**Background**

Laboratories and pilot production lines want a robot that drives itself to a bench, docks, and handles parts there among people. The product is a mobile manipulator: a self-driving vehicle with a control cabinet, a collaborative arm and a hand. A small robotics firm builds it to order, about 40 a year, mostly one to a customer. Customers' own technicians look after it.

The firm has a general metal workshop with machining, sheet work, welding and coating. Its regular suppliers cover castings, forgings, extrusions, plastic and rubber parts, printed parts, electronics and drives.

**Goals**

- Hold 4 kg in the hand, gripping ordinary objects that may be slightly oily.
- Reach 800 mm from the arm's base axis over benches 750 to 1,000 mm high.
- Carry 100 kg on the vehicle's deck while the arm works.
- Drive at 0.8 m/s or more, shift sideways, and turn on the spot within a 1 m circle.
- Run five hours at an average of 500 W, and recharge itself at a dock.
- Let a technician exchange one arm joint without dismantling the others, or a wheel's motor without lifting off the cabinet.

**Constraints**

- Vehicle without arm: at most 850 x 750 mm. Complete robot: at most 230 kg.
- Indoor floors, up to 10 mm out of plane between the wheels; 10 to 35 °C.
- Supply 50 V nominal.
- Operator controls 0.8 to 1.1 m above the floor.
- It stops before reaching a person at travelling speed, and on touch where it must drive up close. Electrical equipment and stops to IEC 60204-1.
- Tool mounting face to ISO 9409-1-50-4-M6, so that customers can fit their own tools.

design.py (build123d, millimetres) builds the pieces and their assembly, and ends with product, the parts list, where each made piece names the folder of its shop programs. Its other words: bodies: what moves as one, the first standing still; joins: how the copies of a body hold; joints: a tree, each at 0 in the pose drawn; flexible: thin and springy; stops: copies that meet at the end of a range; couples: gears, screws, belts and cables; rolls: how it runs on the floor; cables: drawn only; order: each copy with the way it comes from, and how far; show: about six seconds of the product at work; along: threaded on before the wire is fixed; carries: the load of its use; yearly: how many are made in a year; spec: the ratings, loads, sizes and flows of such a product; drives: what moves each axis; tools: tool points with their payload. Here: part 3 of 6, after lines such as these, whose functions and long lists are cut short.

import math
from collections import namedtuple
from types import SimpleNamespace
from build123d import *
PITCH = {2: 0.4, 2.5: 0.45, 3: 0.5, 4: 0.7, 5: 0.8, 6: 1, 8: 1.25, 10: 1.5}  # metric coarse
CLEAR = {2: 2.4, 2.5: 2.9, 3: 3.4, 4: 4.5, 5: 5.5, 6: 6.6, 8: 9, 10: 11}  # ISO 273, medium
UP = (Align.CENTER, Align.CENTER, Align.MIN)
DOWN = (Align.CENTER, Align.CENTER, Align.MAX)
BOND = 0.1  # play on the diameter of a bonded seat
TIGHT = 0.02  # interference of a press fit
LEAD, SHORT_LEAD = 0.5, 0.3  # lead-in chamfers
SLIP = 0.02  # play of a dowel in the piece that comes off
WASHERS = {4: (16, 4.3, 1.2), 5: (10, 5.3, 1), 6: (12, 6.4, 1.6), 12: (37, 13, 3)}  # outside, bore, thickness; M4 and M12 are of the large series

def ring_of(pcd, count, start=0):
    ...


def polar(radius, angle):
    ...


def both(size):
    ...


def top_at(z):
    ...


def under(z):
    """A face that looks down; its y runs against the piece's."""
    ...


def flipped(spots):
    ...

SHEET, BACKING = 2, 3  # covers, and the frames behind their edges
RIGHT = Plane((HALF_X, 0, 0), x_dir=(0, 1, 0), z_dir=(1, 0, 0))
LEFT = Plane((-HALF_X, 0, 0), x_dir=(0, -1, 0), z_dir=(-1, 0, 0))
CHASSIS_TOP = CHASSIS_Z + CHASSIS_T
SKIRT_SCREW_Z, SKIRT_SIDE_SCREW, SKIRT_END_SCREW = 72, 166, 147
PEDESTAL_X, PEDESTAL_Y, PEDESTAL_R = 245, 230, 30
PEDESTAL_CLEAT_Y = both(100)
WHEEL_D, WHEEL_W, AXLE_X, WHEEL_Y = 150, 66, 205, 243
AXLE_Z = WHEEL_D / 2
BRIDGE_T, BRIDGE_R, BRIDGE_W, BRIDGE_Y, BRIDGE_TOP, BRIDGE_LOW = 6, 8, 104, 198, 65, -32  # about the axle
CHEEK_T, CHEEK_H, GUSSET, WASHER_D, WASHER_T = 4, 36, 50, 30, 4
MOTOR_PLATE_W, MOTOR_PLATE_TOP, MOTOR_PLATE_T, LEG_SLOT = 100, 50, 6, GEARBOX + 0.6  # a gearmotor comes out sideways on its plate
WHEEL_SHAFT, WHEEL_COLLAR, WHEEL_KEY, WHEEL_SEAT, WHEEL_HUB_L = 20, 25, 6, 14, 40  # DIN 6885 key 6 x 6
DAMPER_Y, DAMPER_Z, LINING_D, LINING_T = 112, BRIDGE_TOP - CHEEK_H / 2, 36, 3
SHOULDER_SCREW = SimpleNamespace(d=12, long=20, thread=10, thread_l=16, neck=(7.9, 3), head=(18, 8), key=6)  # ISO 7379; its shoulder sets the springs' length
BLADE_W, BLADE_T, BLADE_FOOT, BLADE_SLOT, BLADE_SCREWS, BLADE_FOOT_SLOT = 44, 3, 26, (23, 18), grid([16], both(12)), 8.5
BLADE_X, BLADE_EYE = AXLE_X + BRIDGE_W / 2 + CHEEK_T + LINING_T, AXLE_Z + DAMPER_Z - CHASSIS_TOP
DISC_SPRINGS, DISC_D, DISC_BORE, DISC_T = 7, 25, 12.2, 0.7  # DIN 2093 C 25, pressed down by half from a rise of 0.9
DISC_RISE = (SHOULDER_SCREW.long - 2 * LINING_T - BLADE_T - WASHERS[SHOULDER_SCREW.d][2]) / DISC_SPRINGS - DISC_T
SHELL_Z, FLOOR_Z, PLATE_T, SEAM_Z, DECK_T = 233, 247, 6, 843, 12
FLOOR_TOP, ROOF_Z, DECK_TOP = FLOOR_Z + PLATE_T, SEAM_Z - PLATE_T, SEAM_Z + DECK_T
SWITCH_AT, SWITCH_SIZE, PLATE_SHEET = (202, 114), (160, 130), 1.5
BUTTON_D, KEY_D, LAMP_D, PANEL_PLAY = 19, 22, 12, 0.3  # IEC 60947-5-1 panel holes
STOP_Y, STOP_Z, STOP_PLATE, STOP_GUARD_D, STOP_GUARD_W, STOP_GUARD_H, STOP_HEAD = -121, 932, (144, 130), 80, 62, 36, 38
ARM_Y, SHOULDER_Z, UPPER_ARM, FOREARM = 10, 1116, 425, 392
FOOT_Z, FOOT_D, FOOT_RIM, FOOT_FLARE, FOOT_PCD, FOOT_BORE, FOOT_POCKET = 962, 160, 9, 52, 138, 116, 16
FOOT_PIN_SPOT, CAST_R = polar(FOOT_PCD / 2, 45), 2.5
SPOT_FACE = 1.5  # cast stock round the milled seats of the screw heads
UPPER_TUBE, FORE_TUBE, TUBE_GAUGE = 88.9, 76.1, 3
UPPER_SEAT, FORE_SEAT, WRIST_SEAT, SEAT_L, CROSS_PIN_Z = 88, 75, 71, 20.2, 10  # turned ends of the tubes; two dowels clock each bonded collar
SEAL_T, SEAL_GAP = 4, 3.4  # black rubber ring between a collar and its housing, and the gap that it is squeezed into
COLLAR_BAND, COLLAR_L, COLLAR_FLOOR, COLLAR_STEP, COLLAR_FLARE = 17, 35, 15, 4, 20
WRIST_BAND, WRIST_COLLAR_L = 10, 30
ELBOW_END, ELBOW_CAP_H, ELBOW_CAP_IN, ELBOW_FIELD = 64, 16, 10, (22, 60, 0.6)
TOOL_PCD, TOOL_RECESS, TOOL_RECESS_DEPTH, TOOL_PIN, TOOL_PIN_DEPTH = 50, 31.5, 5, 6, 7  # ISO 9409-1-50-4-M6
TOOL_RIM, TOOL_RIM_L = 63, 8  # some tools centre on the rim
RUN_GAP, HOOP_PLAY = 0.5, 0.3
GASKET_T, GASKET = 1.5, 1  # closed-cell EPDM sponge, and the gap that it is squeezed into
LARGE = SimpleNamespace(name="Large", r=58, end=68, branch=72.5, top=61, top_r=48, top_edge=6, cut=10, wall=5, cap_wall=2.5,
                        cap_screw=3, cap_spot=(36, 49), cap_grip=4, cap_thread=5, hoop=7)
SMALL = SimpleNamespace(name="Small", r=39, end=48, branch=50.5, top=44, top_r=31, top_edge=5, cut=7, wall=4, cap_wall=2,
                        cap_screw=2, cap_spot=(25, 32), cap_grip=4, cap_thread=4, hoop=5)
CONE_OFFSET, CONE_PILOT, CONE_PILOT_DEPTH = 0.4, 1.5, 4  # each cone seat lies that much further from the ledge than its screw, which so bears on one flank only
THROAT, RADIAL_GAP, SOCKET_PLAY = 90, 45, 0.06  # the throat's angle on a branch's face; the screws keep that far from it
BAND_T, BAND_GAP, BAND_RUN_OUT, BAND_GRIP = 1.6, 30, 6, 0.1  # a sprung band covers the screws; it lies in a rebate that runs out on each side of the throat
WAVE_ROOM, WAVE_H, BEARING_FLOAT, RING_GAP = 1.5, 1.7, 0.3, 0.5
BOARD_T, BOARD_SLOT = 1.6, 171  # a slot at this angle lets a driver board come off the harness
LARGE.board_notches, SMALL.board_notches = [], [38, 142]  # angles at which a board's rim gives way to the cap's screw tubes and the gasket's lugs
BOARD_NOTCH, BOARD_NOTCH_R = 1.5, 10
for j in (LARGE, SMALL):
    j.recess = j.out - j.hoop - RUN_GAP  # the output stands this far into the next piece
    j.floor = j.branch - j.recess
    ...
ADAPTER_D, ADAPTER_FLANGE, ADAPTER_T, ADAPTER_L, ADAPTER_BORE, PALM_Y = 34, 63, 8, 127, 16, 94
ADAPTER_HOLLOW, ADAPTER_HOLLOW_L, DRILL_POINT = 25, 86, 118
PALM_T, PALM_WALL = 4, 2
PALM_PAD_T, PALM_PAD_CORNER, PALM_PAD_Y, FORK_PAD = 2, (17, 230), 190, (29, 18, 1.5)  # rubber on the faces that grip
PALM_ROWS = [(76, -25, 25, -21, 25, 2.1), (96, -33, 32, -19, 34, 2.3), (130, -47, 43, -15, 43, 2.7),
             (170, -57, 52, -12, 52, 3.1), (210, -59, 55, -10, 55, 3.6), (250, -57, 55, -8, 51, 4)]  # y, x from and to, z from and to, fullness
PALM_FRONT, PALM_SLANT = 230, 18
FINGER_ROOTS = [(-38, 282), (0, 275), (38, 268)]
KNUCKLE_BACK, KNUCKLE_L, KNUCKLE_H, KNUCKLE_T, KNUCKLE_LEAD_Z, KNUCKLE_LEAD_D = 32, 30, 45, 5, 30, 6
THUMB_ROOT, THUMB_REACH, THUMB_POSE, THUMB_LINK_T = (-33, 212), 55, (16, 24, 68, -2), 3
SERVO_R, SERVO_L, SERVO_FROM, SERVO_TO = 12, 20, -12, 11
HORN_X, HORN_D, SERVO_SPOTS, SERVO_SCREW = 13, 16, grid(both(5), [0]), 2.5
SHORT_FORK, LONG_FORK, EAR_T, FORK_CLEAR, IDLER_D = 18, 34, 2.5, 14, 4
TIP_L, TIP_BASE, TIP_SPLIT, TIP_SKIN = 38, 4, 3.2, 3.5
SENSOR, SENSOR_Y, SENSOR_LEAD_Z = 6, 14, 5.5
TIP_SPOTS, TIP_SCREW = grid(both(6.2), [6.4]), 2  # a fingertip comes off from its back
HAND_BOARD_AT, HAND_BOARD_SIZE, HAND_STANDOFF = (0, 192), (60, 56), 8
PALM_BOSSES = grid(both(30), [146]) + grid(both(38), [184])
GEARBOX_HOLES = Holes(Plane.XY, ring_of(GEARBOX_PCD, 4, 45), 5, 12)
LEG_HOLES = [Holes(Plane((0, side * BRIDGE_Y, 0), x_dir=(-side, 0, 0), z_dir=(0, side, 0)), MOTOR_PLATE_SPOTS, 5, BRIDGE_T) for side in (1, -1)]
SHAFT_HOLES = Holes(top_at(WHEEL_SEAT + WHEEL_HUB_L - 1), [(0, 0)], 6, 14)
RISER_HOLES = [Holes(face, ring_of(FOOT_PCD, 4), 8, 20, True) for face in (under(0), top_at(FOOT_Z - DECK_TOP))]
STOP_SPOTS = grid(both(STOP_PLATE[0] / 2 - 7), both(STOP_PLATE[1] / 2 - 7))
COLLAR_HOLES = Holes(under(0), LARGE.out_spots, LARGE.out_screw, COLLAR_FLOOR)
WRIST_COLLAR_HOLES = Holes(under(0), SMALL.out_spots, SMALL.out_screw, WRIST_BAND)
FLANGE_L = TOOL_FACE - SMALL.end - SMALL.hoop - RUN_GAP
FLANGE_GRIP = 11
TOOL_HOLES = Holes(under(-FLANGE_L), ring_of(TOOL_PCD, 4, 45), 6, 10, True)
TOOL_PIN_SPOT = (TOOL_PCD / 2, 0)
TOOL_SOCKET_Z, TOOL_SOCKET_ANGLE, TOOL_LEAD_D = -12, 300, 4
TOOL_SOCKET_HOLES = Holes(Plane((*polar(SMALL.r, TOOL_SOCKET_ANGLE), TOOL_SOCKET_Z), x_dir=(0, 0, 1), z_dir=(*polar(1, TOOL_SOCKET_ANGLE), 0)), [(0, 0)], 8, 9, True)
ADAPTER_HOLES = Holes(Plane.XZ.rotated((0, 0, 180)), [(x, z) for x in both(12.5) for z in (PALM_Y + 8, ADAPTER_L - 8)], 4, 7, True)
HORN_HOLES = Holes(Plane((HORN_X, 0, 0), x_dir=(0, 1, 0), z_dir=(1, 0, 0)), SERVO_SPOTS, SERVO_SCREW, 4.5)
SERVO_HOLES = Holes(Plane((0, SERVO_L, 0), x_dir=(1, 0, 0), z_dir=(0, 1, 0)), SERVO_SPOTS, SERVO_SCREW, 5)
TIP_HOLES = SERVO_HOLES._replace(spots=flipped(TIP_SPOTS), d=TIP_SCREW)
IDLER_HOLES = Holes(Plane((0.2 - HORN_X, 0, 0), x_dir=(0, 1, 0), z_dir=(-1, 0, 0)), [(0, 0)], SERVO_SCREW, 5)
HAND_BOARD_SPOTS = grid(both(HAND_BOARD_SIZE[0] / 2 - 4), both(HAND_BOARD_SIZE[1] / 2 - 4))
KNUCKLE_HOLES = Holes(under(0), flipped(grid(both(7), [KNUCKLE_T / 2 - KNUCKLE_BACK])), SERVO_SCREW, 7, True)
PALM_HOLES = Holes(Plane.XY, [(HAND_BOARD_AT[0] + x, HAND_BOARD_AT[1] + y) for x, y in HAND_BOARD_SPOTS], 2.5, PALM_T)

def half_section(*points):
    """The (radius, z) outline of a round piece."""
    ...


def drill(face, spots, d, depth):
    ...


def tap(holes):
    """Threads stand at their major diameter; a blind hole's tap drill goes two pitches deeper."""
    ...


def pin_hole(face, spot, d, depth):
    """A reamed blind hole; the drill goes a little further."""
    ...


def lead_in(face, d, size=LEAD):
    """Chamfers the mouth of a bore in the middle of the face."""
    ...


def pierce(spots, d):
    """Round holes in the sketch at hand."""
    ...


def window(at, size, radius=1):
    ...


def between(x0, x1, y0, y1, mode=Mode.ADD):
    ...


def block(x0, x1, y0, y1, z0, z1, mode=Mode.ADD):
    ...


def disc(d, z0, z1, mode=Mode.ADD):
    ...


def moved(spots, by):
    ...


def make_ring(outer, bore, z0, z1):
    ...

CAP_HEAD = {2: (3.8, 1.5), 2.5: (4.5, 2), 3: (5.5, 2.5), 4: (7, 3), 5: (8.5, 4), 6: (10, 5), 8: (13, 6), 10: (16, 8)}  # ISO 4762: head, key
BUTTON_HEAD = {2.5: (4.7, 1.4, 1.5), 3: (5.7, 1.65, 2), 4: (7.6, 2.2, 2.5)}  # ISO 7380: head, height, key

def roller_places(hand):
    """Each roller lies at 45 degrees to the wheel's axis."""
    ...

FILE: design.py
def make_stop_plate():
    with BuildPart() as plate:
        with BuildSketch():
            RectangleRounded(*STOP_PLATE, 2)
            pierce(STOP_SPOTS, CLEAR[3])
            pierce([(0, 0)], KEY_D + PANEL_PLAY)
        extrude(amount=PLATE_SHEET)
    return plate.part


def make_stop_guard():
    r = STOP_GUARD_D / 2
    with BuildPart() as guard:
        for wall, floor, mode in ((0, 0, Mode.ADD), (4, 2, Mode.SUBTRACT)):
            with BuildSketch(top_at(floor)):
                Circle(r - wall)
                Rectangle(STOP_GUARD_W - 2 * wall, STOP_GUARD_D, mode=Mode.INTERSECT)
            extrude(amount=STOP_GUARD_H - floor, mode=mode)
        Hole((KEY_D + PANEL_PLAY) / 2)
        with BuildSketch(Plane.YZ):
            with Locations((0, STOP_GUARD_H)):
                RectangleRounded(52, 2 * (STOP_GUARD_H - 16), 8)
        extrude(amount=r, both=True, mode=Mode.SUBTRACT)
        with BuildSketch(Plane.XZ):
            with Locations((0, STOP_GUARD_H)):
                RectangleRounded(14, 20, 3)
        extrude(amount=r, mode=Mode.SUBTRACT)
    return guard.part


def make_stop_button():
    r, head = KEY_D / 2, STOP_HEAD / 2
    with BuildPart() as button:
        revolve(half_section((0, -16), (r, -16), (r, 0), (r + 4, 0), (r + 4, 7), (r, 7), (r, 12), (head, 12), (head, 20), (head - 4, 24), (0, 26)), Axis.Z)
    return button.part


def make_stop_block():
    """The stop button's clamp nut with its two opening contacts"""
    with BuildPart() as contacts:
        disc(32, -15, 0)
        block(*both(15), *both(20), -45, -15)
        disc(KEY_D, -14, 0, Mode.SUBTRACT)
    return contacts.part


# ================================================================ arm: castings and covers
def smooth(points):
    """The section whose outline runs smoothly through the points."""
    return Face(Wire([Edge.make_spline(points, periodic=True, parameters=list(range(len(points) + 1)))]))


def housing_skin(j, end, wall=0):
    """A skin through ellipses that fan round the throat, from the module's end to the branch."""
    sections, r = [], j.r - wall
    for angle in range(0, 91, 5):
        c, s = polar(1, angle)
        throat = (j.branch - r) * c * c + (end - r) * s * s
        back = ((c / (j.branch + r)) ** 16 + (s / (end + r)) ** 16) ** (-1 / 16)
        middle = (back + throat) / 2
        face = Plane((0, j.branch - middle * c, middle * s - end), x_dir=(0, -c, s), z_dir=(0, s, c))
        points = [face.from_local_coords((u * (back - throat) / 2, v * r)) for u, v in ring_of(2, 32)]
        sections.append(points + points[:1])
    skin = Face.make_surface_from_array_of_points(sections, tol=0.02, min_deg=3, max_deg=3)
    return Solid(Shell([skin, *(Face(Wire([edge])) for edge in skin.edges() if edge.is_closed)]))


def branch_wall(j, socket=False):
    """How far the metal reaches in from the branch's face"""
    return j.recess + j.plate + (j.ledge if socket else SPOT_FACE)


def housing_room(j, end, floor, socket=False):
    """The cored room, with the bosses of the cap screws left standing"""
    with BuildPart() as room:
        add(housing_skin(j, end, j.wall))
        block(-2 * j.r, 2 * j.r, -2 * j.r, j.branch - branch_wall(j, socket), floor - end, 2 * j.r, Mode.INTERSECT)
        fillet(room.faces().filter_by(GeomType.PLANE).edges(), CAST_R)
        boss_r, boss_l = j.cap_screw + 1.2, j.cap_thread + 2 * j.cap_screw
        for x, y in j.cap_holes.spots:
            with BuildSketch(j.cap_face.offset(-boss_l)):
                SlotCenterPoint((x * 1.1, y * 1.05), (x, y), 2 * boss_r)
            extrude(amount=boss_l + 6, mode=Mode.SUBTRACT)
    return room.part


def recess_profile(j):
    """(radius, depth) of the seat for a reducer's output: room for its screw heads, pilot and cable bore"""
    clear_r, step = j.flange_d / 2 - 0.5 * (j is LARGE), j.flange_screw + 0.2
    return [(clear_r, 0), (clear_r, step), (j.out_d / 2 + 0.02, step), (j.out_d / 2 + 0.02, j.recess), (j.branch_bore / 2, j.recess), (j.branch_bore / 2, j.recess + j.plate + SPOT_FACE + 1)]


def output_seat(j, face, cast=False):
    profile, plate = recess_profile(j), j.plate + SPOT_FACE * cast
    for r, depth in profile[1::2]:
        drill(face, [(0, 0)], 2 * r, depth)
    lead_in(face.offset(-profile[2][1]), 2 * profile[2][0], SHORT_LEAD)
    drill(face.offset(-j.recess), j.out_spots, CLEAR[j.out_screw], plate + 1)
    pin_hole(face.offset(-j.recess), j.out_pin, j.pin + SLIP, plate + 0.5)
    if cast:
        drill(face.offset(-j.recess - j.plate), j.out_spots, j.head_seat, SPOT_FACE + 1)


def socket_profile(j):
    """(radius, depth) of the socket for an output flange: room for the reducer's screw heads, the flange's seat, and the bore of its ledge"""
    return [recess_profile(j)[1], (j.socket_d / 2, j.recess + j.plate), (j.ledge_bore / 2, branch_wall(j, True) + 1)]


def flange_socket(j):
    face = j.branch_face
    for r, depth in socket_profile(j):
        drill(face, [(0, 0)], 2 * r, depth)
    pin_hole(face.offset(-j.recess - j.plate), j.socket_pin, j.pin + SLIP, j.ledge + 0.5)
    with BuildSketch(face) as rebate:
        with BuildLine():
            way = CenterArc((0, 0), j.r - BAND_T + BAND_RUN_OUT, THROAT + BAND_GAP, 360 - 2 * BAND_GAP)
        SlotArc(way, 2 * BAND_RUN_OUT)
    extrude(rebate.sketch, amount=-j.band, mode=Mode.SUBTRACT)
    for holes in j.radial_holes:
        tap(holes)


def make_output_flange(j):
    """It stays on a reducer's output when the arm is parted; z = 0 is the face of the branch that takes it"""
    r, front, back = (j.socket_d - SOCKET_PLAY) / 2, -recess_profile(j)[1][1], -j.recess - j.plate
    with BuildPart() as flange:
        revolve(half_section((0, back), (r - LEAD, back), (r, back + LEAD), (r, front), (0, front)), Axis.Z)
        output_seat(j, Plane.XY)
        pin_hole(under(back), *flipped([j.socket_pin]), j.pin - TIGHT, j.pin_depth)
        for seat in j.cone_seats:
            drill(seat, [(0, 0)], CONE_PILOT, CONE_PILOT_DEPTH)
            lead_in(seat, CONE_PILOT, (j.cone_mouth - CONE_PILOT) / 2)
    return flange.part


def make_band(j):
    """It is made a little tight, and is spread to go over its housing."""
    r, far = j.r - BAND_GRIP, SHORT_LEAD - j.band
    with BuildPart() as band:
        revolve(Rot(0, 0, THROAT + BAND_GAP) * half_section((r - BAND_T, far), (r, far), (r, 0), (r - BAND_T, 0)), Axis.Z, 360 - 2 * BAND_GAP)
    return band.part


def make_housing(j, socket=False):
    with BuildPart() as housing:
        add(housing_skin(j, j.end))
        add(housing_room(j, j.end, j.seat, socket), mode=Mode.SUBTRACT)
        split(bisect_by=j.cap_face, keep=Keep.BOTTOM)
        drill(under(-j.end), [(0, 0)], j.body_d + 0.02, j.seat + 1)
        lead_in(under(-j.end), j.body_d)
        pin_hole(under(-j.end), j.flange_pin, j.pin - TIGHT, j.pin_depth)
        if socket:
            flange_socket(j)
        else:
            output_seat(j, j.branch_face, cast=True)
        tap(j.seat_holes)
        tap(j.cap_holes)
    return housing.part


def make_elbow():
    j = LARGE
    with BuildPart() as elbow:
        add(housing_skin(j, ELBOW_END))
        add(housing_room(j, ELBOW_END, j.recess + j.plate + SPOT_FACE), mode=Mode.SUBTRACT)
        split(bisect_by=j.cap_face, keep=Keep.BOTTOM)
        output_seat(j, j.branch_face, cast=True)
        output_seat(j, under(-ELBOW_END), cast=True)
        tap(j.cap_holes)
    return elbow.part


def cap_body(j, wall):
    r, top, top_r = j.r + 0.3 - wall, j.top - wall, j.top_r - wall
    with BuildPart() as body:
        with BuildSketch(Plane.XZ) as section:
            with BuildLine():
                Polyline((top_r, top), (0, top), (0, -j.end), (r, -j.end), (r, -0.4 * j.r))
                TangentArc((r, -0.4 * j.r), (top_r, top), tangent=(0, 1))
            make_face()
            fillet(section.vertices().group_by(Axis.Y)[-1].sort_by(Axis.X)[-1], j.top_edge - wall)
        revolve(axis=Axis.Z)
    return body.part


def cap_screw_ways(j):
    """Each screw sits at the bottom of a sunk way, over a stop that sets the gasket's squeeze."""
    with Locations(j.cap_face), Locations(*j.cap_holes.spots):
        Cylinder(j.cap_stop / 2, GASKET, align=UP)
    drill(j.cap_face.offset(j.r), j.cap_holes.spots, 2 * j.cap_screw + 0.4, j.r - j.cap_grip)
    drill(j.cap_face.offset(j.cap_grip), j.cap_holes.spots, CLEAR[j.cap_screw], j.cap_grip)


def make_cap(j):
    with BuildPart() as room:
        add(cap_body(j, j.cap_wall))
        drill(j.cap_face.offset(j.r), j.cap_holes.spots, 2 * j.cap_screw + 2.8, j.r + 1)
    with BuildPart() as cap:
        add(cap_body(j, 0))
        add(room.part, mode=Mode.SUBTRACT)
        split(bisect_by=j.cap_face.offset(GASKET), keep=Keep.TOP)
        cap_screw_ways(j)
    return cap.part


def elbow_cap_body(wall):
    (a, b), face = LARGE.oval, LARGE.cap_face
    with BuildPart() as body:
        for height, inset in ((GASKET - wall, wall * 0.6), (ELBOW_CAP_H - wall, ELBOW_CAP_IN + wall * 0.6)):
            with BuildSketch(face.offset(height)):
                Ellipse(a - inset, b - 1.2 * inset)
        loft()
    return body.part


def make_elbow_cap():
    j = LARGE
    with BuildPart() as room:
        add(elbow_cap_body(j.cap_wall + 1))
        drill(j.cap_face.offset(j.r), j.cap_holes.spots, 2 * j.cap_screw + 2.8, 2 * j.r)
    with BuildPart() as cap:
        add(elbow_cap_body(0))
        add(room.part, mode=Mode.SUBTRACT)
        with BuildSketch(j.cap_face.offset(ELBOW_CAP_H)):  # sunk field for the name plate
            RectangleRounded(*ELBOW_FIELD[:2], 2)
        extrude(amount=-ELBOW_FIELD[2], mode=Mode.SUBTRACT)
        cap_screw_ways(j)
    return cap.part

def make_gasket(j):
    (a, b), lug = j.oval, j.cap_stop + 4
    with BuildSketch() as opening:
        Ellipse(a - j.wall, b - 1.4 * j.wall)
        pierce(j.cap_holes.spots, lug)
    with BuildPart() as gasket:
        with BuildSketch():
            Ellipse(a - 0.4, b - 0.4)
            add(opening.sketch, mode=Mode.SUBTRACT)
            pierce(j.cap_holes.spots, j.cap_stop)
        extrude(amount=GASKET_T)
    return gasket.part


def make_hoop(j):
    r = (j.flange_d + HOOP_PLAY) / 2
    with BuildPart() as hoop:
        revolve(half_section((r, -j.hoop), (j.r - 0.3, -j.hoop), (j.r, 0.3 - j.hoop), (j.r, -0.3), (j.r - 0.3, 0), (r + LEAD, 0), (r, -LEAD)), Axis.Z)
    return hoop.part


def make_riser():
    r, bore, height = FOOT_D / 2, FOOT_BORE / 2, FOOT_Z - DECK_TOP
    with BuildPart() as riser:
        revolve(half_section((bore + 1, 0), (r - 1, 0), (r, 1), (r, height - 1), (r - 1, height), (bore + 1, height), (bore, height - 1), (bore, 1)), Axis.Z)
        for holes in RISER_HOLES:
            tap(holes)
        pin_hole(top_at(height), FOOT_PIN_SPOT, TOOL_PIN - TIGHT, TOOL_PIN_DEPTH)
    return riser.part


FOOT_H = SHOULDER_Z - LARGE.end - LARGE.hoop - RUN_GAP - FOOT_Z


def make_foot():
    j, r, pilot, room = LARGE, FOOT_D / 2, FOOT_BORE / 2 - 0.03, LARGE.r - 7
    plate = FOOT_H - j.recess - j.plate
    with BuildPart() as foot:
        revolve(half_section((room, -3), (pilot - LEAD, -3), (pilot, LEAD - 3), (pilot, 0), (r, 0), (r, FOOT_RIM), (j.r, FOOT_FLARE), (j.r, FOOT_H),
                             (0, FOOT_H), (0, plate), (room, plate)), Axis.Z)
        output_seat(j, top_at(FOOT_H))
        with BuildSketch(top_at(FOOT_RIM)):  # bolt pockets
            with PolarLocations(FOOT_PCD / 2 + 10, 4):
                SlotCenterToCenter(20, FOOT_POCKET)
        extrude(amount=FOOT_H, mode=Mode.SUBTRACT)
        drill(top_at(FOOT_RIM), RISER_HOLES[1].spots, CLEAR[8], FOOT_RIM)
        pin_hole(under(0), *flipped([FOOT_PIN_SPOT]), TOOL_PIN + SLIP, TOOL_PIN_DEPTH + 1)
    return foot.part


def cross_pin_holes(z, d):
    with Locations(Plane.YZ), Locations((0, z)):
        Cylinder(d / 2, 2 * LARGE.r, mode=Mode.SUBTRACT)


def collar_boss(j, lead):
    """(radius, z) from the cable bore round the pilot to the rebate of the seal."""
    boss, shoulder, rebate = j.out_d / 2, j.recess + 0.3, j.recess + SEAL_GAP
    return [(j.branch_bore / 2, 0), (boss - lead, 0), (boss, lead), (boss, shoulder), (j.flange_d / 2, shoulder), (j.flange_d / 2, rebate), (j.r, rebate)]


def make_collar(seat_d):
    j, socket = LARGE, (seat_d + BOND) / 2
    root, tip = (j.r - 2, COLLAR_BAND + COLLAR_STEP), (socket + 2, COLLAR_L)
    with BuildPart() as collar:
        with BuildSketch(Plane.XZ):
            with BuildLine():
                Polyline(tip, (socket + LEAD, COLLAR_L), (socket, COLLAR_L - LEAD), (socket, COLLAR_FLOOR), (j.branch_bore / 2, COLLAR_FLOOR), *collar_boss(j, LEAD), (j.r, COLLAR_BAND), root)
                RadiusArc(root, tip, COLLAR_FLARE)
            make_face()
        revolve(axis=Axis.Z)
        tap(COLLAR_HOLES)
        pin_hole(under(0), j.out_pin, j.pin - TIGHT, j.pin_depth)
        cross_pin_holes(COLLAR_FLOOR + CROSS_PIN_Z, LARGE.pin - TIGHT)
    return collar.part


def make_wrist_collar():
    j, spigot = SMALL, (WRIST_SEAT - BOND) / 2
    with BuildPart() as collar:
        revolve(half_section(*collar_boss(j, SHORT_LEAD), (j.r, WRIST_BAND), (spigot, WRIST_BAND), (spigot, WRIST_COLLAR_L - LEAD), (spigot - LEAD, WRIST_COLLAR_L),
                             (spigot - 4, WRIST_COLLAR_L), (spigot - 4, WRIST_BAND), (j.branch_bore / 2, WRIST_BAND)), Axis.Z)
        tap(WRIST_COLLAR_HOLES)
        pin_hole(under(0), j.out_pin, j.pin - TIGHT, j.pin_depth)
        cross_pin_holes(WRIST_BAND + CROSS_PIN_Z, LARGE.pin - TIGHT)
    return collar.part


def make_seal(j):
    return make_ring(2 * j.r - 0.4, j.flange_d, 0, SEAL_T)


UPPER_TUBE_L = UPPER_ARM - 2 * (LARGE.floor + COLLAR_FLOOR)
FORE_TUBE_L = FOREARM - (ELBOW_END - LARGE.recess + COLLAR_FLOOR) - (SMALL.floor + WRIST_BAND)


def make_link_tube(d, seat_d, length, far_bore=None):
    """Its ends are turned to fit their collars: outside, or inside at the far end where that has a bore."""
    r, bore, seat, far = d / 2, d / 2 - TUBE_GAUGE, seat_d / 2, length - SEAT_L
    if far_bore:
        end = [(r, length), (far_bore / 2 + SHORT_LEAD, length), (far_bore / 2, length - SHORT_LEAD), (far_bore / 2, far), (bore, far)]
    else:
        end = [(r, far), (seat, far), (seat, length - LEAD), (seat - LEAD, length), (bore, length)]
    with BuildPart() as tube:
        revolve(half_section((bore, 0), (seat - LEAD, 0), (seat, LEAD), (seat, SEAT_L), (r, SEAT_L), *end), Axis.Z)
        for z in (CROSS_PIN_Z, length - CROSS_PIN_Z):
            cross_pin_holes(z, LARGE.pin + SLIP)
    return tube.part


def make_tool_flange():
    j = SMALL
    with BuildPart() as flange:
        revolve(half_section((0, 0), (j.r, 0), (j.r, TOOL_RIM_L + 6 - FLANGE_L), (TOOL_RIM / 2, TOOL_RIM_L - FLANGE_L), (TOOL_RIM / 2, -FLANGE_L), (0, -FLANGE_L)), Axis.Z)
        output_seat(j, Plane.XY)
        drill(Plane.XY, [(0, 0)], j.branch_bore, FLANGE_L)
        drill(Plane.XY, j.out_spots, CLEAR[j.out_screw], FLANGE_L)
        drill(TOOL_HOLES.face, [(0, 0)], TOOL_RECESS, TOOL_RECESS_DEPTH)
        lead_in(TOOL_HOLES.face, TOOL_RECESS)
        drill(TOOL_HOLES.face, j.out_spots, 6, FLANGE_L - j.recess - FLANGE_GRIP)
        pin_hole(TOOL_HOLES.face, TOOL_PIN_SPOT, TOOL_PIN, TOOL_PIN_DEPTH)
        tap(TOOL_HOLES)
        tap(TOOL_SOCKET_HOLES)
        drill(TOOL_SOCKET_HOLES.face, [(0, 0)], TOOL_LEAD_D, j.r)
    return flange.part


def make_tool_socket():
    """M8 tool socket under its cap."""
    with BuildPart() as socket:
        disc(8, -7, 0)
        disc(13, 0, 7)
        chamfer(socket.edges().sort_by(Axis.Z)[-1], 1)
    return socket.part


# ================================================================ arm: joint module
def make_reducer_housing(j):
    nose = j.hoop + j.flange_screw
    with BuildPart() as case:
        disc(j.body_d, 0, j.body_l)
        disc(j.stator_d, j.body_l, j.body_l + 2)  # pilot of the motor sleeve
        disc(j.flange_d, -j.hoop, 0)
        disc(j.body_d - 2, -nose, -j.hoop)
        disc(j.out_d + 0.6, -nose, j.out_back + 0.3, Mode.SUBTRACT)  # crossed roller bearing
        disc(j.rotor_bore + 0.6, -nose, j.input_l, Mode.SUBTRACT)
        drill(Plane.XY, j.flange_spots, CLEAR[j.flange_screw], j.hoop)
        drill(Plane.XY, [j.flange_pin], j.pin + SLIP, j.hoop)
        tap(j.back_holes)
    return case.part


def make_reducer_output(j):
    with BuildPart() as output:
        disc(j.out_d, -j.out, j.out_back)
        chamfer(output.edges().sort_by(Axis.Z)[0], SHORT_LEAD)
        drill(j.out_holes.face, [j.out_pin], j.pin - TIGHT, j.pin_depth)
        Hole((j.tube_bearing[0] + BOND / 2) / 2)
        tap(j.out_holes)
    return output.part


def make_wave_generator(j):
    with BuildPart() as shaft:
        disc(j.rotor_bore, j.out_back + 0.5, j.input_l)
        Hole(j.shaft_bore / 2)
        drill(j.input_holes.face, [(0, 0)], j.pilot_d, 2)
        tap(j.input_holes)
    return shaft.part


def make_rotor_shaft(j):
    bore, pilot, seat, race = j.shaft_bore / 2, j.pilot_d / 2 - 0.01, (j.rotor_bore - BOND / 2) / 2, j.bearing[0] / 2 + 0.005
    hub, end = (j.hub_d - SLIP) / 2, j.shaft_end
    with BuildPart() as shaft:
        revolve(half_section((bore, j.input_l - 1.5), (pilot - 0.3, j.input_l - 1.5), (pilot, j.input_l - 1.2), (pilot, j.input_l), (seat + 2, j.input_l), (seat + 2, j.stack_z),
                             (seat, j.stack_z), (seat, j.stack_end - LEAD), (seat - LEAD, j.stack_end), (race + 1.3, j.stack_end), (race + 1.3, j.bearing_z), (race, j.bearing_z),
                             (race, j.sleeve_end), (hub, j.sleeve_end + LEAD), (hub, end - 0.3), (hub - 0.3, end), (bore, end)), Axis.Z)
        drill(top_at(j.stack_end), j.input_holes.spots, CLEAR[j.screw], j.stack_end - j.input_l)
        block(j.flat_x, j.hub_d, *both(hub), j.flat_z, end, Mode.SUBTRACT)
    return shaft.part


def make_rotor(j):
    return make_ring(j.air_d - 1.2, j.rotor_bore, j.stack_z, j.stack_end)


def make_stator(j):
    return make_ring(j.stator_d, j.air_d, j.stack_z, j.stack_end)


def make_windings(j):
    """Both end windings; the coils between them lie in the stack's slots."""
    with BuildPart() as windings:
        disc(j.stator_d - 2 * j.rim - 1, j.stack_z - j.winding, j.stack_end + j.winding)
        Hole(j.air_d / 2 + 0.5)
        disc(j.stator_d, j.stack_z, j.stack_end, Mode.SUBTRACT)
        with Locations((0, 0, j.stack_z)), PolarLocations(slot_radius(j), 12):
            Cylinder(j.rim, j.stack, align=UP)
    return windings.part


def slot_radius(j):
    return (j.stator_d - 2 * j.rim + j.air_d) / 4


def make_stack(j):
    with BuildPart() as stack:
        add(make_stator(j))
        drill(top_at(j.stack_end), ring_of(2 * slot_radius(j), 12), 2 * j.rim, j.stack)
    return stack.part


def make_sleeve(j):
    r, seat, race = j.sleeve_d / 2, (j.stator_d + BOND / 2) / 2, (j.bearing[1] + SLIP) / 2
    shoulder = j.bearing_z - BEARING_FLOAT
    with BuildPart() as sleeve:
        revolve(half_section((seat + LEAD, j.body_l), (r, j.body_l), (r, j.sleeve_end - LEAD), (r - LEAD, j.sleeve_end), (race + 0.3, j.sleeve_end), (race, j.sleeve_end - 0.3),
                             (race, shoulder), (race - 1.2, shoulder), (race - 1.2, j.wall_z), (j.stator_d / 2 - j.rim, j.wall_z), (j.stator_d / 2 - j.rim, j.stack_end),
                             (seat, j.stack_end), (seat, j.body_l + LEAD)), Axis.Z)
        drill(j.brake_holes.face, j.back_holes.spots, CLEAR[j.sleeve_screw], j.sleeve_l)
        drill(j.brake_holes.face, [j.lead_spot], j.lead_d, j.brake_holes.depth)
        tap(j.brake_holes)
    return sleeve.part


def make_inner_race(bore, outer, width):
    return make_ring(bore + 0.32 * (outer - bore), bore, 0, width)


def make_outer_race(bore, outer, width):
    return make_ring(outer, bore + 0.32 * (outer - bore) + 0.2, 0, width)


def make_wave_washer(j):
    """It preloads the rear bearing, whose outer ring floats in the sleeve."""
    outer, bore, thickness = j.wave
    rise = (WAVE_H - thickness) / 2
    with BuildPart() as washer:
        rims = [Edge.make_spline([(*polar(d / 2, angle), rise + polar(rise, 3 * angle)[0]) for angle in range(0, 360, 10)], periodic=True) for d in (bore, outer)]
        extrude(Face.make_surface_from_curves(*rims), amount=thickness, dir=(0, 0, 1))
    return washer.part


def make_brake(j):
    with BuildPart() as brake:
        disc(j.brake_d, j.sleeve_end, j.brake_end)
        Hole(j.wave[1] / 2 - 0.2)
        disc(j.bearing[1] + 0.4, j.sleeve_end, j.sleeve_end + WAVE_ROOM, Mode.SUBTRACT)  # seat of the wave washer
        disc(j.brake_pcd - 9.4, j.lining_z - 0.3, j.lining_z + 2.3, Mode.SUBTRACT)  # room of the friction disc
        face = top_at(j.brake_end)
        drill(face, j.brake_holes.spots, CLEAR[j.screw], j.brake_l)
        drill(face, [j.lead_spot], j.lead_d, j.brake_l)
        tap(j.standoff_holes)
        tap(j.rest_holes)
        tap(j.reader_holes)
    return brake.part


def make_brake_disc(j):
    """It floats on the shaft's flat, so that the armature clamps it against the counter plate."""
    with BuildPart() as hub:
        disc(j.bearing[0] + 3, j.sleeve_end + LEAD, j.brake_end)
        disc(j.brake_pcd - 10, j.lining_z, j.lining_z + 2)
        disc(j.hub_d + BOND / 2, j.sleeve_end, j.brake_end, Mode.SUBTRACT)
        block(j.flat_x + BOND / 4, j.hub_d / 2 + 0.5, *both(j.hub_d / 4), j.flat_z + LEAD, j.brake_end)
    return hub.part


def make_encoder_hub(j):
    """On the shaft's end by a set screw: it carries the motor's encoder ring, and the bearing of the cable tube."""
    r, bore, spigot, seat = j.collar_d / 2, j.hub_d / 2, (j.ring_bore - BOND / 2) / 2, (j.tube_bearing[1] - TIGHT / 2) / 2
    lip, low, top = seat - 0.65, j.ring_z[0], j.ring_z[0] + j.ring_l
    with BuildPart() as hub:
        revolve(half_section((bore + SHORT_LEAD, j.collar_z), (r, j.collar_z), (r, low), (spigot, low), (spigot, top - SHORT_LEAD), (spigot - SHORT_LEAD, top), (seat + SHORT_LEAD, top),
                             (seat, top - SHORT_LEAD), (seat, low), (lip, low), (lip, j.shaft_end), (bore, j.shaft_end), (bore, j.collar_z + SHORT_LEAD)), Axis.Z)
        tap(j.collar_holes)
    return hub.part


def make_motor_ring(j):
    return make_ring(j.ring_d, j.ring_bore, 0, j.ring_l)


def make_output_ring(j):
    """Its nose stops on the inner ring of the tube's bearing, and a set screw holds its hub."""
    with BuildPart() as ring:
        disc(j.ring_d, 0, j.ring_l)
        disc(j.ring_hub, j.ring_l, 2 * j.ring_l)
        disc(j.tube_bearing[0] + 1.2, -RING_GAP, 0)
        Hole(j.tube_bearing[0] / 2)
        tap(j.ring_holes._replace(depth=j.ring_hub / 2))
    return ring.part


def make_reader(j):
    top = top_at(j.brake_end + j.reader_h)
    with BuildPart() as reader:
        block(-j.reader_r, -j.reader_r - 2 * j.screw - 1.5, *both(2 * j.screw + 1.5), j.brake_end, j.brake_end + j.reader_h)
        drill(top, j.reader_holes.spots, CLEAR[j.screw], j.reader_h)
        drill(top, j.reader_holes.spots, CAP_HEAD[j.screw][0] + 0.3, j.reader_h - j.reader_grip)
    return reader.part


def make_cable_tube(j):
    """Bonded up to its shoulder in the reducer's output; its far end runs in the encoder hub's bearing."""
    r, bore, journal = j.tube_d / 2, j.tube_d / 2 - j.tube_wall, (j.tube_bearing[0] - SLIP / 2) / 2
    with BuildPart() as tube:
        revolve(half_section((bore, -j.out), (journal, -j.out), (journal, j.out_back), (r, j.out_back), (r, j.shaft_end), (journal, j.shaft_end), (journal, j.tube_end), (bore, j.tube_end)), Axis.Z)
        ends = tube.edges().filter_by(GeomType.CIRCLE).group_by(Axis.Z)
        chamfer(ends[0] + ends[-1], j.tube_wall / 6)  # no edge for the cores to rub on
    return tube.part


def make_driver_board(j, pegs=True):
    """The lying sockets of the harness each snap into two peg holes."""
    with BuildPart() as board:
        with BuildSketch():
            Circle(j.board_d / 2)
            SlotCenterPoint(polar(j.board_d / 2, BOARD_SLOT), (0, 0), j.board_slot, mode=Mode.SUBTRACT)
            for angle in j.board_notches:
                pierce([polar(j.board_d / 2 - BOARD_NOTCH + BOARD_NOTCH_R, angle)], 2 * BOARD_NOTCH_R)
            pierce([(0, 0)], j.board_hole)
            pierce(j.standoff_holes.spots, j.screw + 0.2)
            if pegs:
                with Locations(*[Pos(at) * Rot(0, 0, turn) for at, turn in j.plugs]):
                    pierce(j.pegs, j.peg_d)
        extrude(amount=BOARD_T)
    return board.part


# ================================================================ hand
def make_adapter():
    r, spigot, bore, hollow = ADAPTER_D / 2, TOOL_RECESS / 2 - 0.015, ADAPTER_BORE / 2, ADAPTER_HOLLOW / 2
    cone = (hollow - bore) / math.tan(math.radians(DRILL_POINT / 2))
    with BuildPart() as adapter:
        revolve(half_section((hollow, -4), (spigot - LEAD, -4), (spigot, LEAD - 4), (spigot, 0), (ADAPTER_FLANGE / 2, 0), (ADAPTER_FLANGE / 2, ADAPTER_T), (r, ADAPTER_T),
                             (r, ADAPTER_L - LEAD), (r - LEAD, ADAPTER_L), (bore, ADAPTER_L), (bore, ADAPTER_HOLLOW_L + cone), (hollow, ADAPTER_HOLLOW_L)), Axis.Z)
        block(-r, r, 0, r, PALM_Y - 1, ADAPTER_L, Mode.SUBTRACT)  # flat for the palm plate
        drill(top_at(ADAPTER_T), TOOL_HOLES.spots, CLEAR[6], ADAPTER_T)
        drill(top_at(ADAPTER_T), [TOOL_PIN_SPOT], TOOL_PIN - TIGHT, ADAPTER_T)
        tap(ADAPTER_HOLES)
    return adapter.part


def palm_outline(grow=0):
    (x0, y0), _, (x1, y1) = FINGER_ROOTS
    side, neck = SERVO_R + grow, ADAPTER_D / 2 + 3 + grow
    return [(neck, PALM_Y), (37 + grow, 142), (x1 + side, 200), (x1 + side, y1 - KNUCKLE_BACK + 9), (x0 - side, y0 - KNUCKLE_BACK + 9), (x0 - side, 175), (-37 - grow, 142), (-neck, PALM_Y)]


KNUCKLE_SPOTS = [(0, u - HORN_X) for u, _ in SERVO_SPOTS]


def make_knuckle():
    """An angle that stands on the palm; a finger's swivel hangs from its top."""
    back, top = -KNUCKLE_BACK, KNUCKLE_H - KNUCKLE_T
    with BuildPart() as knuckle:
        with BuildSketch(Plane.YZ):
            between(back, back + KNUCKLE_T, 0, top)
            between(back, back + KNUCKLE_L, top, top + KNUCKLE_T)
        extrude(amount=SERVO_R, both=True)
        drill(top_at(top + KNUCKLE_T), KNUCKLE_SPOTS, CLEAR[SERVO_SCREW], KNUCKLE_T)
        drill(Plane.XZ.offset(KNUCKLE_BACK), [(0, KNUCKLE_LEAD_Z)], KNUCKLE_LEAD_D, KNUCKLE_T)
        tap(KNUCKLE_HOLES)
    return knuckle.part


def make_palm_plate():
    with BuildPart() as plate:
        with BuildSketch() as outline:
            Polygon(*palm_outline(), align=None)
            fillet(outline.vertices(), 2)
            pierce(ADAPTER_HOLES.spots, CLEAR[4])
            pierce([spot for root in FINGER_ROOTS for spot in moved(flipped(KNUCKLE_HOLES.spots), root)], CLEAR[SERVO_SCREW])
            pierce([(THUMB_ROOT[0], THUMB_ROOT[1] + u) for u, _ in SERVO_SPOTS], CLEAR[SERVO_SCREW])
            pierce(PALM_BOSSES, CLEAR[3])
            window((0, 196), (30, 64), 8)  # way of the thumb's lead
        extrude(amount=-PALM_T)
        tap(PALM_HOLES)
    return plate.part


def make_palm_pad():
    """It leaves out the thumb, the way of its lead and the heads of the knuckles' screws"""
    with BuildPart() as pad:
        with BuildSketch(top_at(-PALM_T)) as outline:
            Polygon(*palm_outline(), align=None)
            between(*both(ADAPTER_L), 0, PALM_PAD_Y, Mode.SUBTRACT)
            between(-ADAPTER_L, PALM_PAD_CORNER[0], 0, PALM_PAD_CORNER[1], Mode.SUBTRACT)
            fillet(outline.vertices(), 2)
            pierce([spot for root in FINGER_ROOTS for spot in moved(flipped(KNUCKLE_HOLES.spots), root)], BUTTON_HEAD[SERVO_SCREW][0] + 0.8)
        extrude(amount=-PALM_PAD_T)
    return pad.part


def make_fork_pad():
    with BuildPart() as pad:
        with BuildSketch():
            RectangleRounded(*FORK_PAD[:2], 2)
        extrude(amount=-FORK_PAD[2])
    return pad.part


def palm_body(wall):
    sections = []
    for k, (y, x0, x1, z0, z1, n) in enumerate(PALM_ROWS):
        a, b = (x1 - x0) / 2 - wall, (z1 - z0) / 2 - wall
        y += 0.5 * wall * ((k == len(PALM_ROWS) - 1) - (k == 0))
        points = [(c, s, (abs(c) ** n + abs(s) ** n) ** (1 / n)) for c, s in ring_of(2, 24, -90)]
        sections.append(smooth([Vector((x0 + x1) / 2 + a * c / size, y, (z0 + z1) / 2 + b * s / size) for c, s, size in points]))
    with BuildPart() as body:
        loft(sections)
    return body.part


def make_palm_shell():
    with BuildPart() as room:
        add(palm_body(PALM_WALL))
        with Locations(*PALM_BOSSES):
            Cylinder(3.5, 60, align=UP, mode=Mode.SUBTRACT)
    with BuildPart() as shell:
        add(palm_body(0))
        add(room.part, mode=Mode.SUBTRACT)
        split(bisect_by=Plane((0, PALM_FRONT, 0), z_dir=(*polar(1, 90 - PALM_SLANT), 0)), keep=Keep.BOTTOM)
        with BuildSketch():
            Polygon(*palm_outline(0.5), align=None)
            between(*both(ADAPTER_D / 2 + 1.5), 0, PALM_Y + 1)
        extrude(amount=-40, mode=Mode.SUBTRACT)
        drill(under(0), flipped(PALM_BOSSES), 2.3, 11)
    return shell.part


def make_hand_board():
    with BuildPart() as board:
        with BuildSketch():
            RectangleRounded(*HAND_BOARD_SIZE, 3)
            pierce(HAND_BOARD_SPOTS, 2.7)
        extrude(amount=BOARD_T)
    return board.part


def make_servo():
    with BuildPart() as case:
        with BuildSketch(Plane.YZ.offset(SERVO_FROM)):
            Circle(SERVO_R)
            between(0, SERVO_L, *both(SERVO_R))
        extrude(amount=SERVO_TO - SERVO_FROM)
        with Locations(IDLER_HOLES.face):
            Cylinder(4, 2, align=DOWN)
        drill(HORN_HOLES.face, [(0, 0)], HORN_D + 0.4, 5.2)
        tap(SERVO_HOLES)
        tap(TIP_HOLES)
        tap(IDLER_HOLES)
    return case.part


def make_horn():
    with BuildPart() as horn:
        with Locations(HORN_HOLES.face):
            Cylinder(HORN_D / 2, 5, align=DOWN)
        tap(HORN_HOLES)
    return horn.part


def fork_outline(length):
    with BuildSketch(Plane.YZ) as outline:
        with Locations((length, 0)):
            Circle(SERVO_R)
        between(0, length, *both(SERVO_R))
    return outline.sketch


def make_fork(length):
    base, side = length - FORK_CLEAR, HORN_X + EAR_T
    with BuildPart() as fork:
        extrude(fork_outline(length), amount=side, both=True)
        block(-HORN_X, HORN_X, base, length + SERVO_R, *both(SERVO_R), Mode.SUBTRACT)
        with BuildSketch():  # lead-in at the ears' tips
            Polygon(*[(way * x, length + SERVO_R + y) for way in both(1) for x, y in ((HORN_X, -1), (HORN_X + 1, 0))[::way]], align=None)
        extrude(amount=SERVO_R, both=True, mode=Mode.SUBTRACT)
        floor = Plane((0, base, 0), x_dir=(1, 0, 0), z_dir=(0, 1, 0))
        drill(floor, SERVO_SPOTS, CLEAR[SERVO_SCREW], base)
        drill(floor, SERVO_SPOTS, 5, base - EAR_T)
        drill(Plane.YZ.offset(side), moved(SERVO_SPOTS, (length, 0)), CLEAR[SERVO_SCREW], EAR_T)
        drill(Plane.YZ.offset(-HORN_X), [(length, 0)], IDLER_D, EAR_T)
    return fork.part


def make_idler():
    """Shoulder screw: the far ear of a fork turns on it."""
    with BuildPart() as screw:
        disc(SERVO_SCREW, -4, 0)
        disc(IDLER_D - 0.04, 0, EAR_T + 0.3)
        disc(6, EAR_T + 0.3, EAR_T + 1.5)
        with BuildSketch(top_at(EAR_T + 1.5)):
            RegularPolygon(0.75, 6, major_radius=False)
        extrude(amount=-1.2, mode=Mode.SUBTRACT)
    return screw.part


def make_thumb_link():
    reach = THUMB_REACH - HORN_X
    with BuildPart() as link:
        with BuildSketch():
            SlotCenterPoint((reach / 2, 0), (reach, 0), 22)
            pierce(SERVO_SPOTS + moved(SERVO_SPOTS, (reach, 0)), CLEAR[SERVO_SCREW])
        extrude(amount=THUMB_LINK_T)
    return link.part


def capsule(r, start):
    with BuildPart() as body:
        with BuildSketch():
            with BuildLine():
                Polyline((0, TIP_L - SERVO_R + r), (0, start), (r, start), (r, TIP_L - SERVO_R))
                RadiusArc((r, TIP_L - SERVO_R), (0, TIP_L - SERVO_R + r), -r)
            make_face()
        revolve(axis=Axis.Y)
    return body.part


def make_tip_core():
    with BuildPart() as core:
        add(capsule(SERVO_R, 0))
        block(*both(SERVO_R + 1), TIP_BASE, TIP_L + 1, -SERVO_R - 1, TIP_SPLIT, Mode.SUBTRACT)
        drill(Plane.XZ, TIP_SPOTS, CLEAR[TIP_SCREW], EAR_T)
        drill(Plane.XZ.offset(-EAR_T), TIP_SPOTS, 4.2, TIP_L)
        add(make_tip_sensor(0.1), mode=Mode.SUBTRACT)
        drill(Plane.XZ, [(0, SENSOR_LEAD_Z)], 2.5, SENSOR_Y)
    return core.part


def tip_chamber():
    """The air chamber whose pressure the fingertip senses"""
    with BuildPart() as chamber:
        add(capsule(SERVO_R - TIP_SKIN, TIP_BASE + TIP_SKIN))
        split(bisect_by=Plane.XY, keep=Keep.BOTTOM)
        extrude(chamber.faces().sort_by(Axis.Z)[-1], amount=TIP_SPLIT, dir=(0, 0, 1))
    return chamber.part


def make_tip_pad():
    with BuildPart() as pad:
        add(capsule(SERVO_R, TIP_BASE))
        split(bisect_by=top_at(TIP_SPLIT), keep=Keep.BOTTOM)
        add(tip_chamber(), mode=Mode.SUBTRACT)
    return pad.part


def make_tip_sensor(play=0):
    with BuildPart() as sensor:
        block(*both(SENSOR / 2 + play), SENSOR_Y - play, SENSOR_Y + SENSOR + play, TIP_SPLIT - 1, TIP_SPLIT + 4.5)
    return sensor.part


# ================================================================ where each copy sits, what it moves with, and in which order it goes in
PLACES, BODIES, JOINS, JOINTS, STOPS, COUPLES, DRIVES, ORDER, CABLES = {}, {"frame": []}, [], [], [], [], [], [], []
HERE = Location()
X, Y, Z = Vector(1, 0, 0), Vector(0, 1, 0), Vector(0, 0, 1)


def copy(piece, place=HERE, body="frame"):
    PLACES.setdefault(piece, []).append(place)
    name = f"{piece}-{len(PLACES[piece])}"
    BODIES.setdefault(body, []).append(name)
    return name


def point(place, *at):
    return [round(v, 4) for v in (place * Pos(*at)).position]


def heading(place, way):
    return [round(v, 6) for v in ((place * Pos(way)).position - place.position).normalized()]


def frame(origin, x, z):
    return Plane(origin, x_dir=x, z_dir=z).location


def put(names, place=HERE, way=Z, travel=40):
    return {"put": [names] if isinstance(names, str) else names, "from": heading(place, way), "travel": travel}


def group(name, steps):
    """What is built aside; the name that then puts it."""
    ORDER.append({"group": name, "steps": steps})
    return "@" + name


def join(how, first, *others):
    JOINS.extend([first, other, how] for other in others)


def screws(kind, length, place, holes, grip, body="frame"):
    """Screws into threaded holes, through what is gripped; the step that puts them. Those in axles, arm and hand get thread locker."""
    face = place * holes.face.location
    return put([copy(f"{kind} screw M{holes.d}x{length}", face * Pos(*spot, grip), body) for spot in holes.spots], face, Z, length + 2)


def washered(kind, length, place, holes, grip, body="frame"):
    """Screws with a washer under each head; the two steps that put them."""
    face = place * holes.face.location
    washers = [copy(f"Washer M{holes.d}", face * Pos(*spot, grip), body) for spot in holes.spots]
    return [put(washers, face, Z, length + 2), screws(kind, length, place, holes, grip + WASHERS[holes.d][2], body)]


def clinched(sheet, place, *patterns, body="frame"):
    """Clinch nuts behind a sheet; the step that presses them in."""
    nuts = [copy(f"Clinch nut M{holes.d}", place * holes.face.location * Pos(*spot, -holes.depth) * Rot(180, 0, 0), body) for holes in patterns for spot in holes.spots]
    join("press", sheet, *nuts)
    return put(nuts, place * patterns[0].face.location, -Z, 10)


def lined(piece, face, into, body="frame", travel=12):
    """A grommet with its flange on the face; the step that puts it."""
    grommet = copy(piece, face, body)
    join("press", grommet, into)
    return put(grommet, face, Z, travel)


def behind(place, spot, depth=SHEET):
    """The back of a sheet."""
    return place * Pos(*spot, -depth) * Rot(0, 180, 0)


def led_in(step, *via):
    """A step whose copies come in one by one, through the points named, the last of them outside; None keeps a coordinate."""
    steps = []
    for name in step["put"]:
        piece, number = name.rsplit("-", 1)
        path = [Vector(step["from"]) * step["travel"]]
        at = PLACES[piece][int(number) - 1].position + path[0]
        for station in via:
            path.append(Vector([old if new is None else new for old, new in zip(at, station)]) - at)
            at += path[-1]
        steps.append({"put": [name], "path": [[round(v, 4) for v in move] for move in path if move.length > 0.01]})
    return steps


FROM_FRONT = (0, 0, 600), (0, -450, None)  # ways into the cabinet
FROM_BELOW = (None, None, 600), *FROM_FRONT


def from_side(place):
    side = math.copysign(1, place.position.X)
    return (side * 230, -100, 310), (side * 450, None, None)


def hinge(name, on, moves, place, axis, limits=None, **more):
    JOINTS.append({"name": name, "type": "hinge", "on": on, "moves": moves, "at": point(place, 0, 0, 0), "axis": heading(place, axis),
                   **({"range": list(limits)} if limits else {}), **more})


def threads(*patterns):
    return [{"male": False, "d": h.d, "pitch": PITCH[h.d], "from": point(h.face.location, *spot, 0), "to": point(h.face.location, *spot, -h.depth)} for h in patterns for spot in h.spots]


def thread(male, d, pitch, z0, z1):
    return {"male": male, "d": d, "pitch": pitch, "from": [0, 0, z0], "to": [0, 0, z1]}


# ---------------------------------------------------------------- base
WHEELS = []
SKIRT_CLEATS = [face.location * frame((u, CHASSIS_TOP, -SHEET), Z, Y) for face in (RIGHT, LEFT) for u in both(SKIRT_END_SCREW)]
PEDESTAL_CLEATS = [frame((side * (PEDESTAL_X - SHEET), y, FLOOR_Z), Z, -side * X) for side in (1, -1) for y in PEDESTAL_CLEAT_Y]


def lay_bridge(axle, body):
    bridge = copy("Axle bridge", axle, body)
    cheeks = [copy("Bridge cheek", axle * Pos(u, 0, 0), body) for u in both((BRIDGE_W + CHEEK_T) / 2)]
    join("weld", bridge, *cheeks)  # MAG stitches, on each side in turn
    return bridge, cheeks


def lay_wheels(name, axle, body):
    """With a skirt end, the bumper and its wheel off, and its plug pulled at the drive, six screws let a gearmotor out sideways; its lead trails through the leg's notch."""
    x = axle.position.X
    for side, word, leg in zip((1, -1), ("rear", "front"), LEG_HOLES):
        wheel, hand = f"{name} {word} wheel", "left" if side * x < 0 else "right"  # on the floor, the rollers' axes make a diamond
        at = axle * frame(leg.face.origin, -Z, side * Y)
        motor = [copy("Wheel gearmotor", at, body), copy("Wheel shaft", at, wheel)]
        plate = copy("Motor plate", axle * leg.face.location, body)
        tyre = [copy(f"Roller, {hand}", at * place, wheel) for place in roller_places(1 if hand == "left" else -1)]  # each turns freely on its pin
        hub, washer = copy(f"Wheel hub, {hand}", at, wheel), copy("End washer", at * Pos(0, 0, WHEEL_SEAT + WHEEL_HUB_L), wheel)
        unit = group(f"{wheel} drive", [put(motor), put(plate, at, Z, 70), screws("Cap", 16, at, GEARBOX_HOLES, MOTOR_PLATE_T, body)])
        ORDER.extend([put(unit, at, Z, 300), screws("Cap", 12, axle, leg, MOTOR_PLATE_T, body),
                      put([hub, *tyre], at, Z, 110), put(washer, at), screws("Cap", 16, at, SHAFT_HOLES, 1 + WASHER_T, wheel)])
        hinge(wheel, body, wheel, Pos(x, side * WHEEL_Y, AXLE_Z), Y)
        DRIVES.append({"joint": wheel, "by": motor, "rated": 12, "peak": 34, "speed": 764, "brake": True})
        WHEELS.append([wheel, *tyre])

def lay_damper(y, cheek):
    """Its nut, the pair that rubs, and the step that closes it: the nine outer rings are stacked on the screw's shoulder, and it is run home with 15 N m."""
    at = frame((BLADE_X, y, AXLE_Z + DAMPER_Z), Y, X)
    nut = copy("Weld nut M10", at * under(-LINING_T - CHEEK_T).location, "rocker")
    join("weld", cheek, nut)
    inner, blade = copy("Friction lining", at * Pos(0, 0, -LINING_T), "rocker"), copy("Damper blade", Pos(BLADE_X, y, CHASSIS_TOP))
    join("glue", inner, cheek)  # epoxy on a masked spot, after welding and coating; a mandrel screwed into the nut centres the lining while it cures
    rings, z, pitch = [], BLADE_T, DISC_T + DISC_RISE
    for piece, height, turned in (("Friction lining", LINING_T, 0), ("Pressure washer", WASHERS[SHOULDER_SCREW.d][2], 0), *(("Disc spring", pitch, k % 2) for k in range(DISC_SPRINGS))):
        rings.append(put(copy(piece, at * (under(z + height) if turned else top_at(z)).location, "rocker"), at, -Z))
        z += height
    screw = copy("Shoulder screw", at * Pos(0, 0, -LINING_T), "rocker")
    return nut, [inner, blade], put(group(f"{'rear' if y > 0 else 'front'} damper stack", [put(screw), *rings[::-1]]), at)
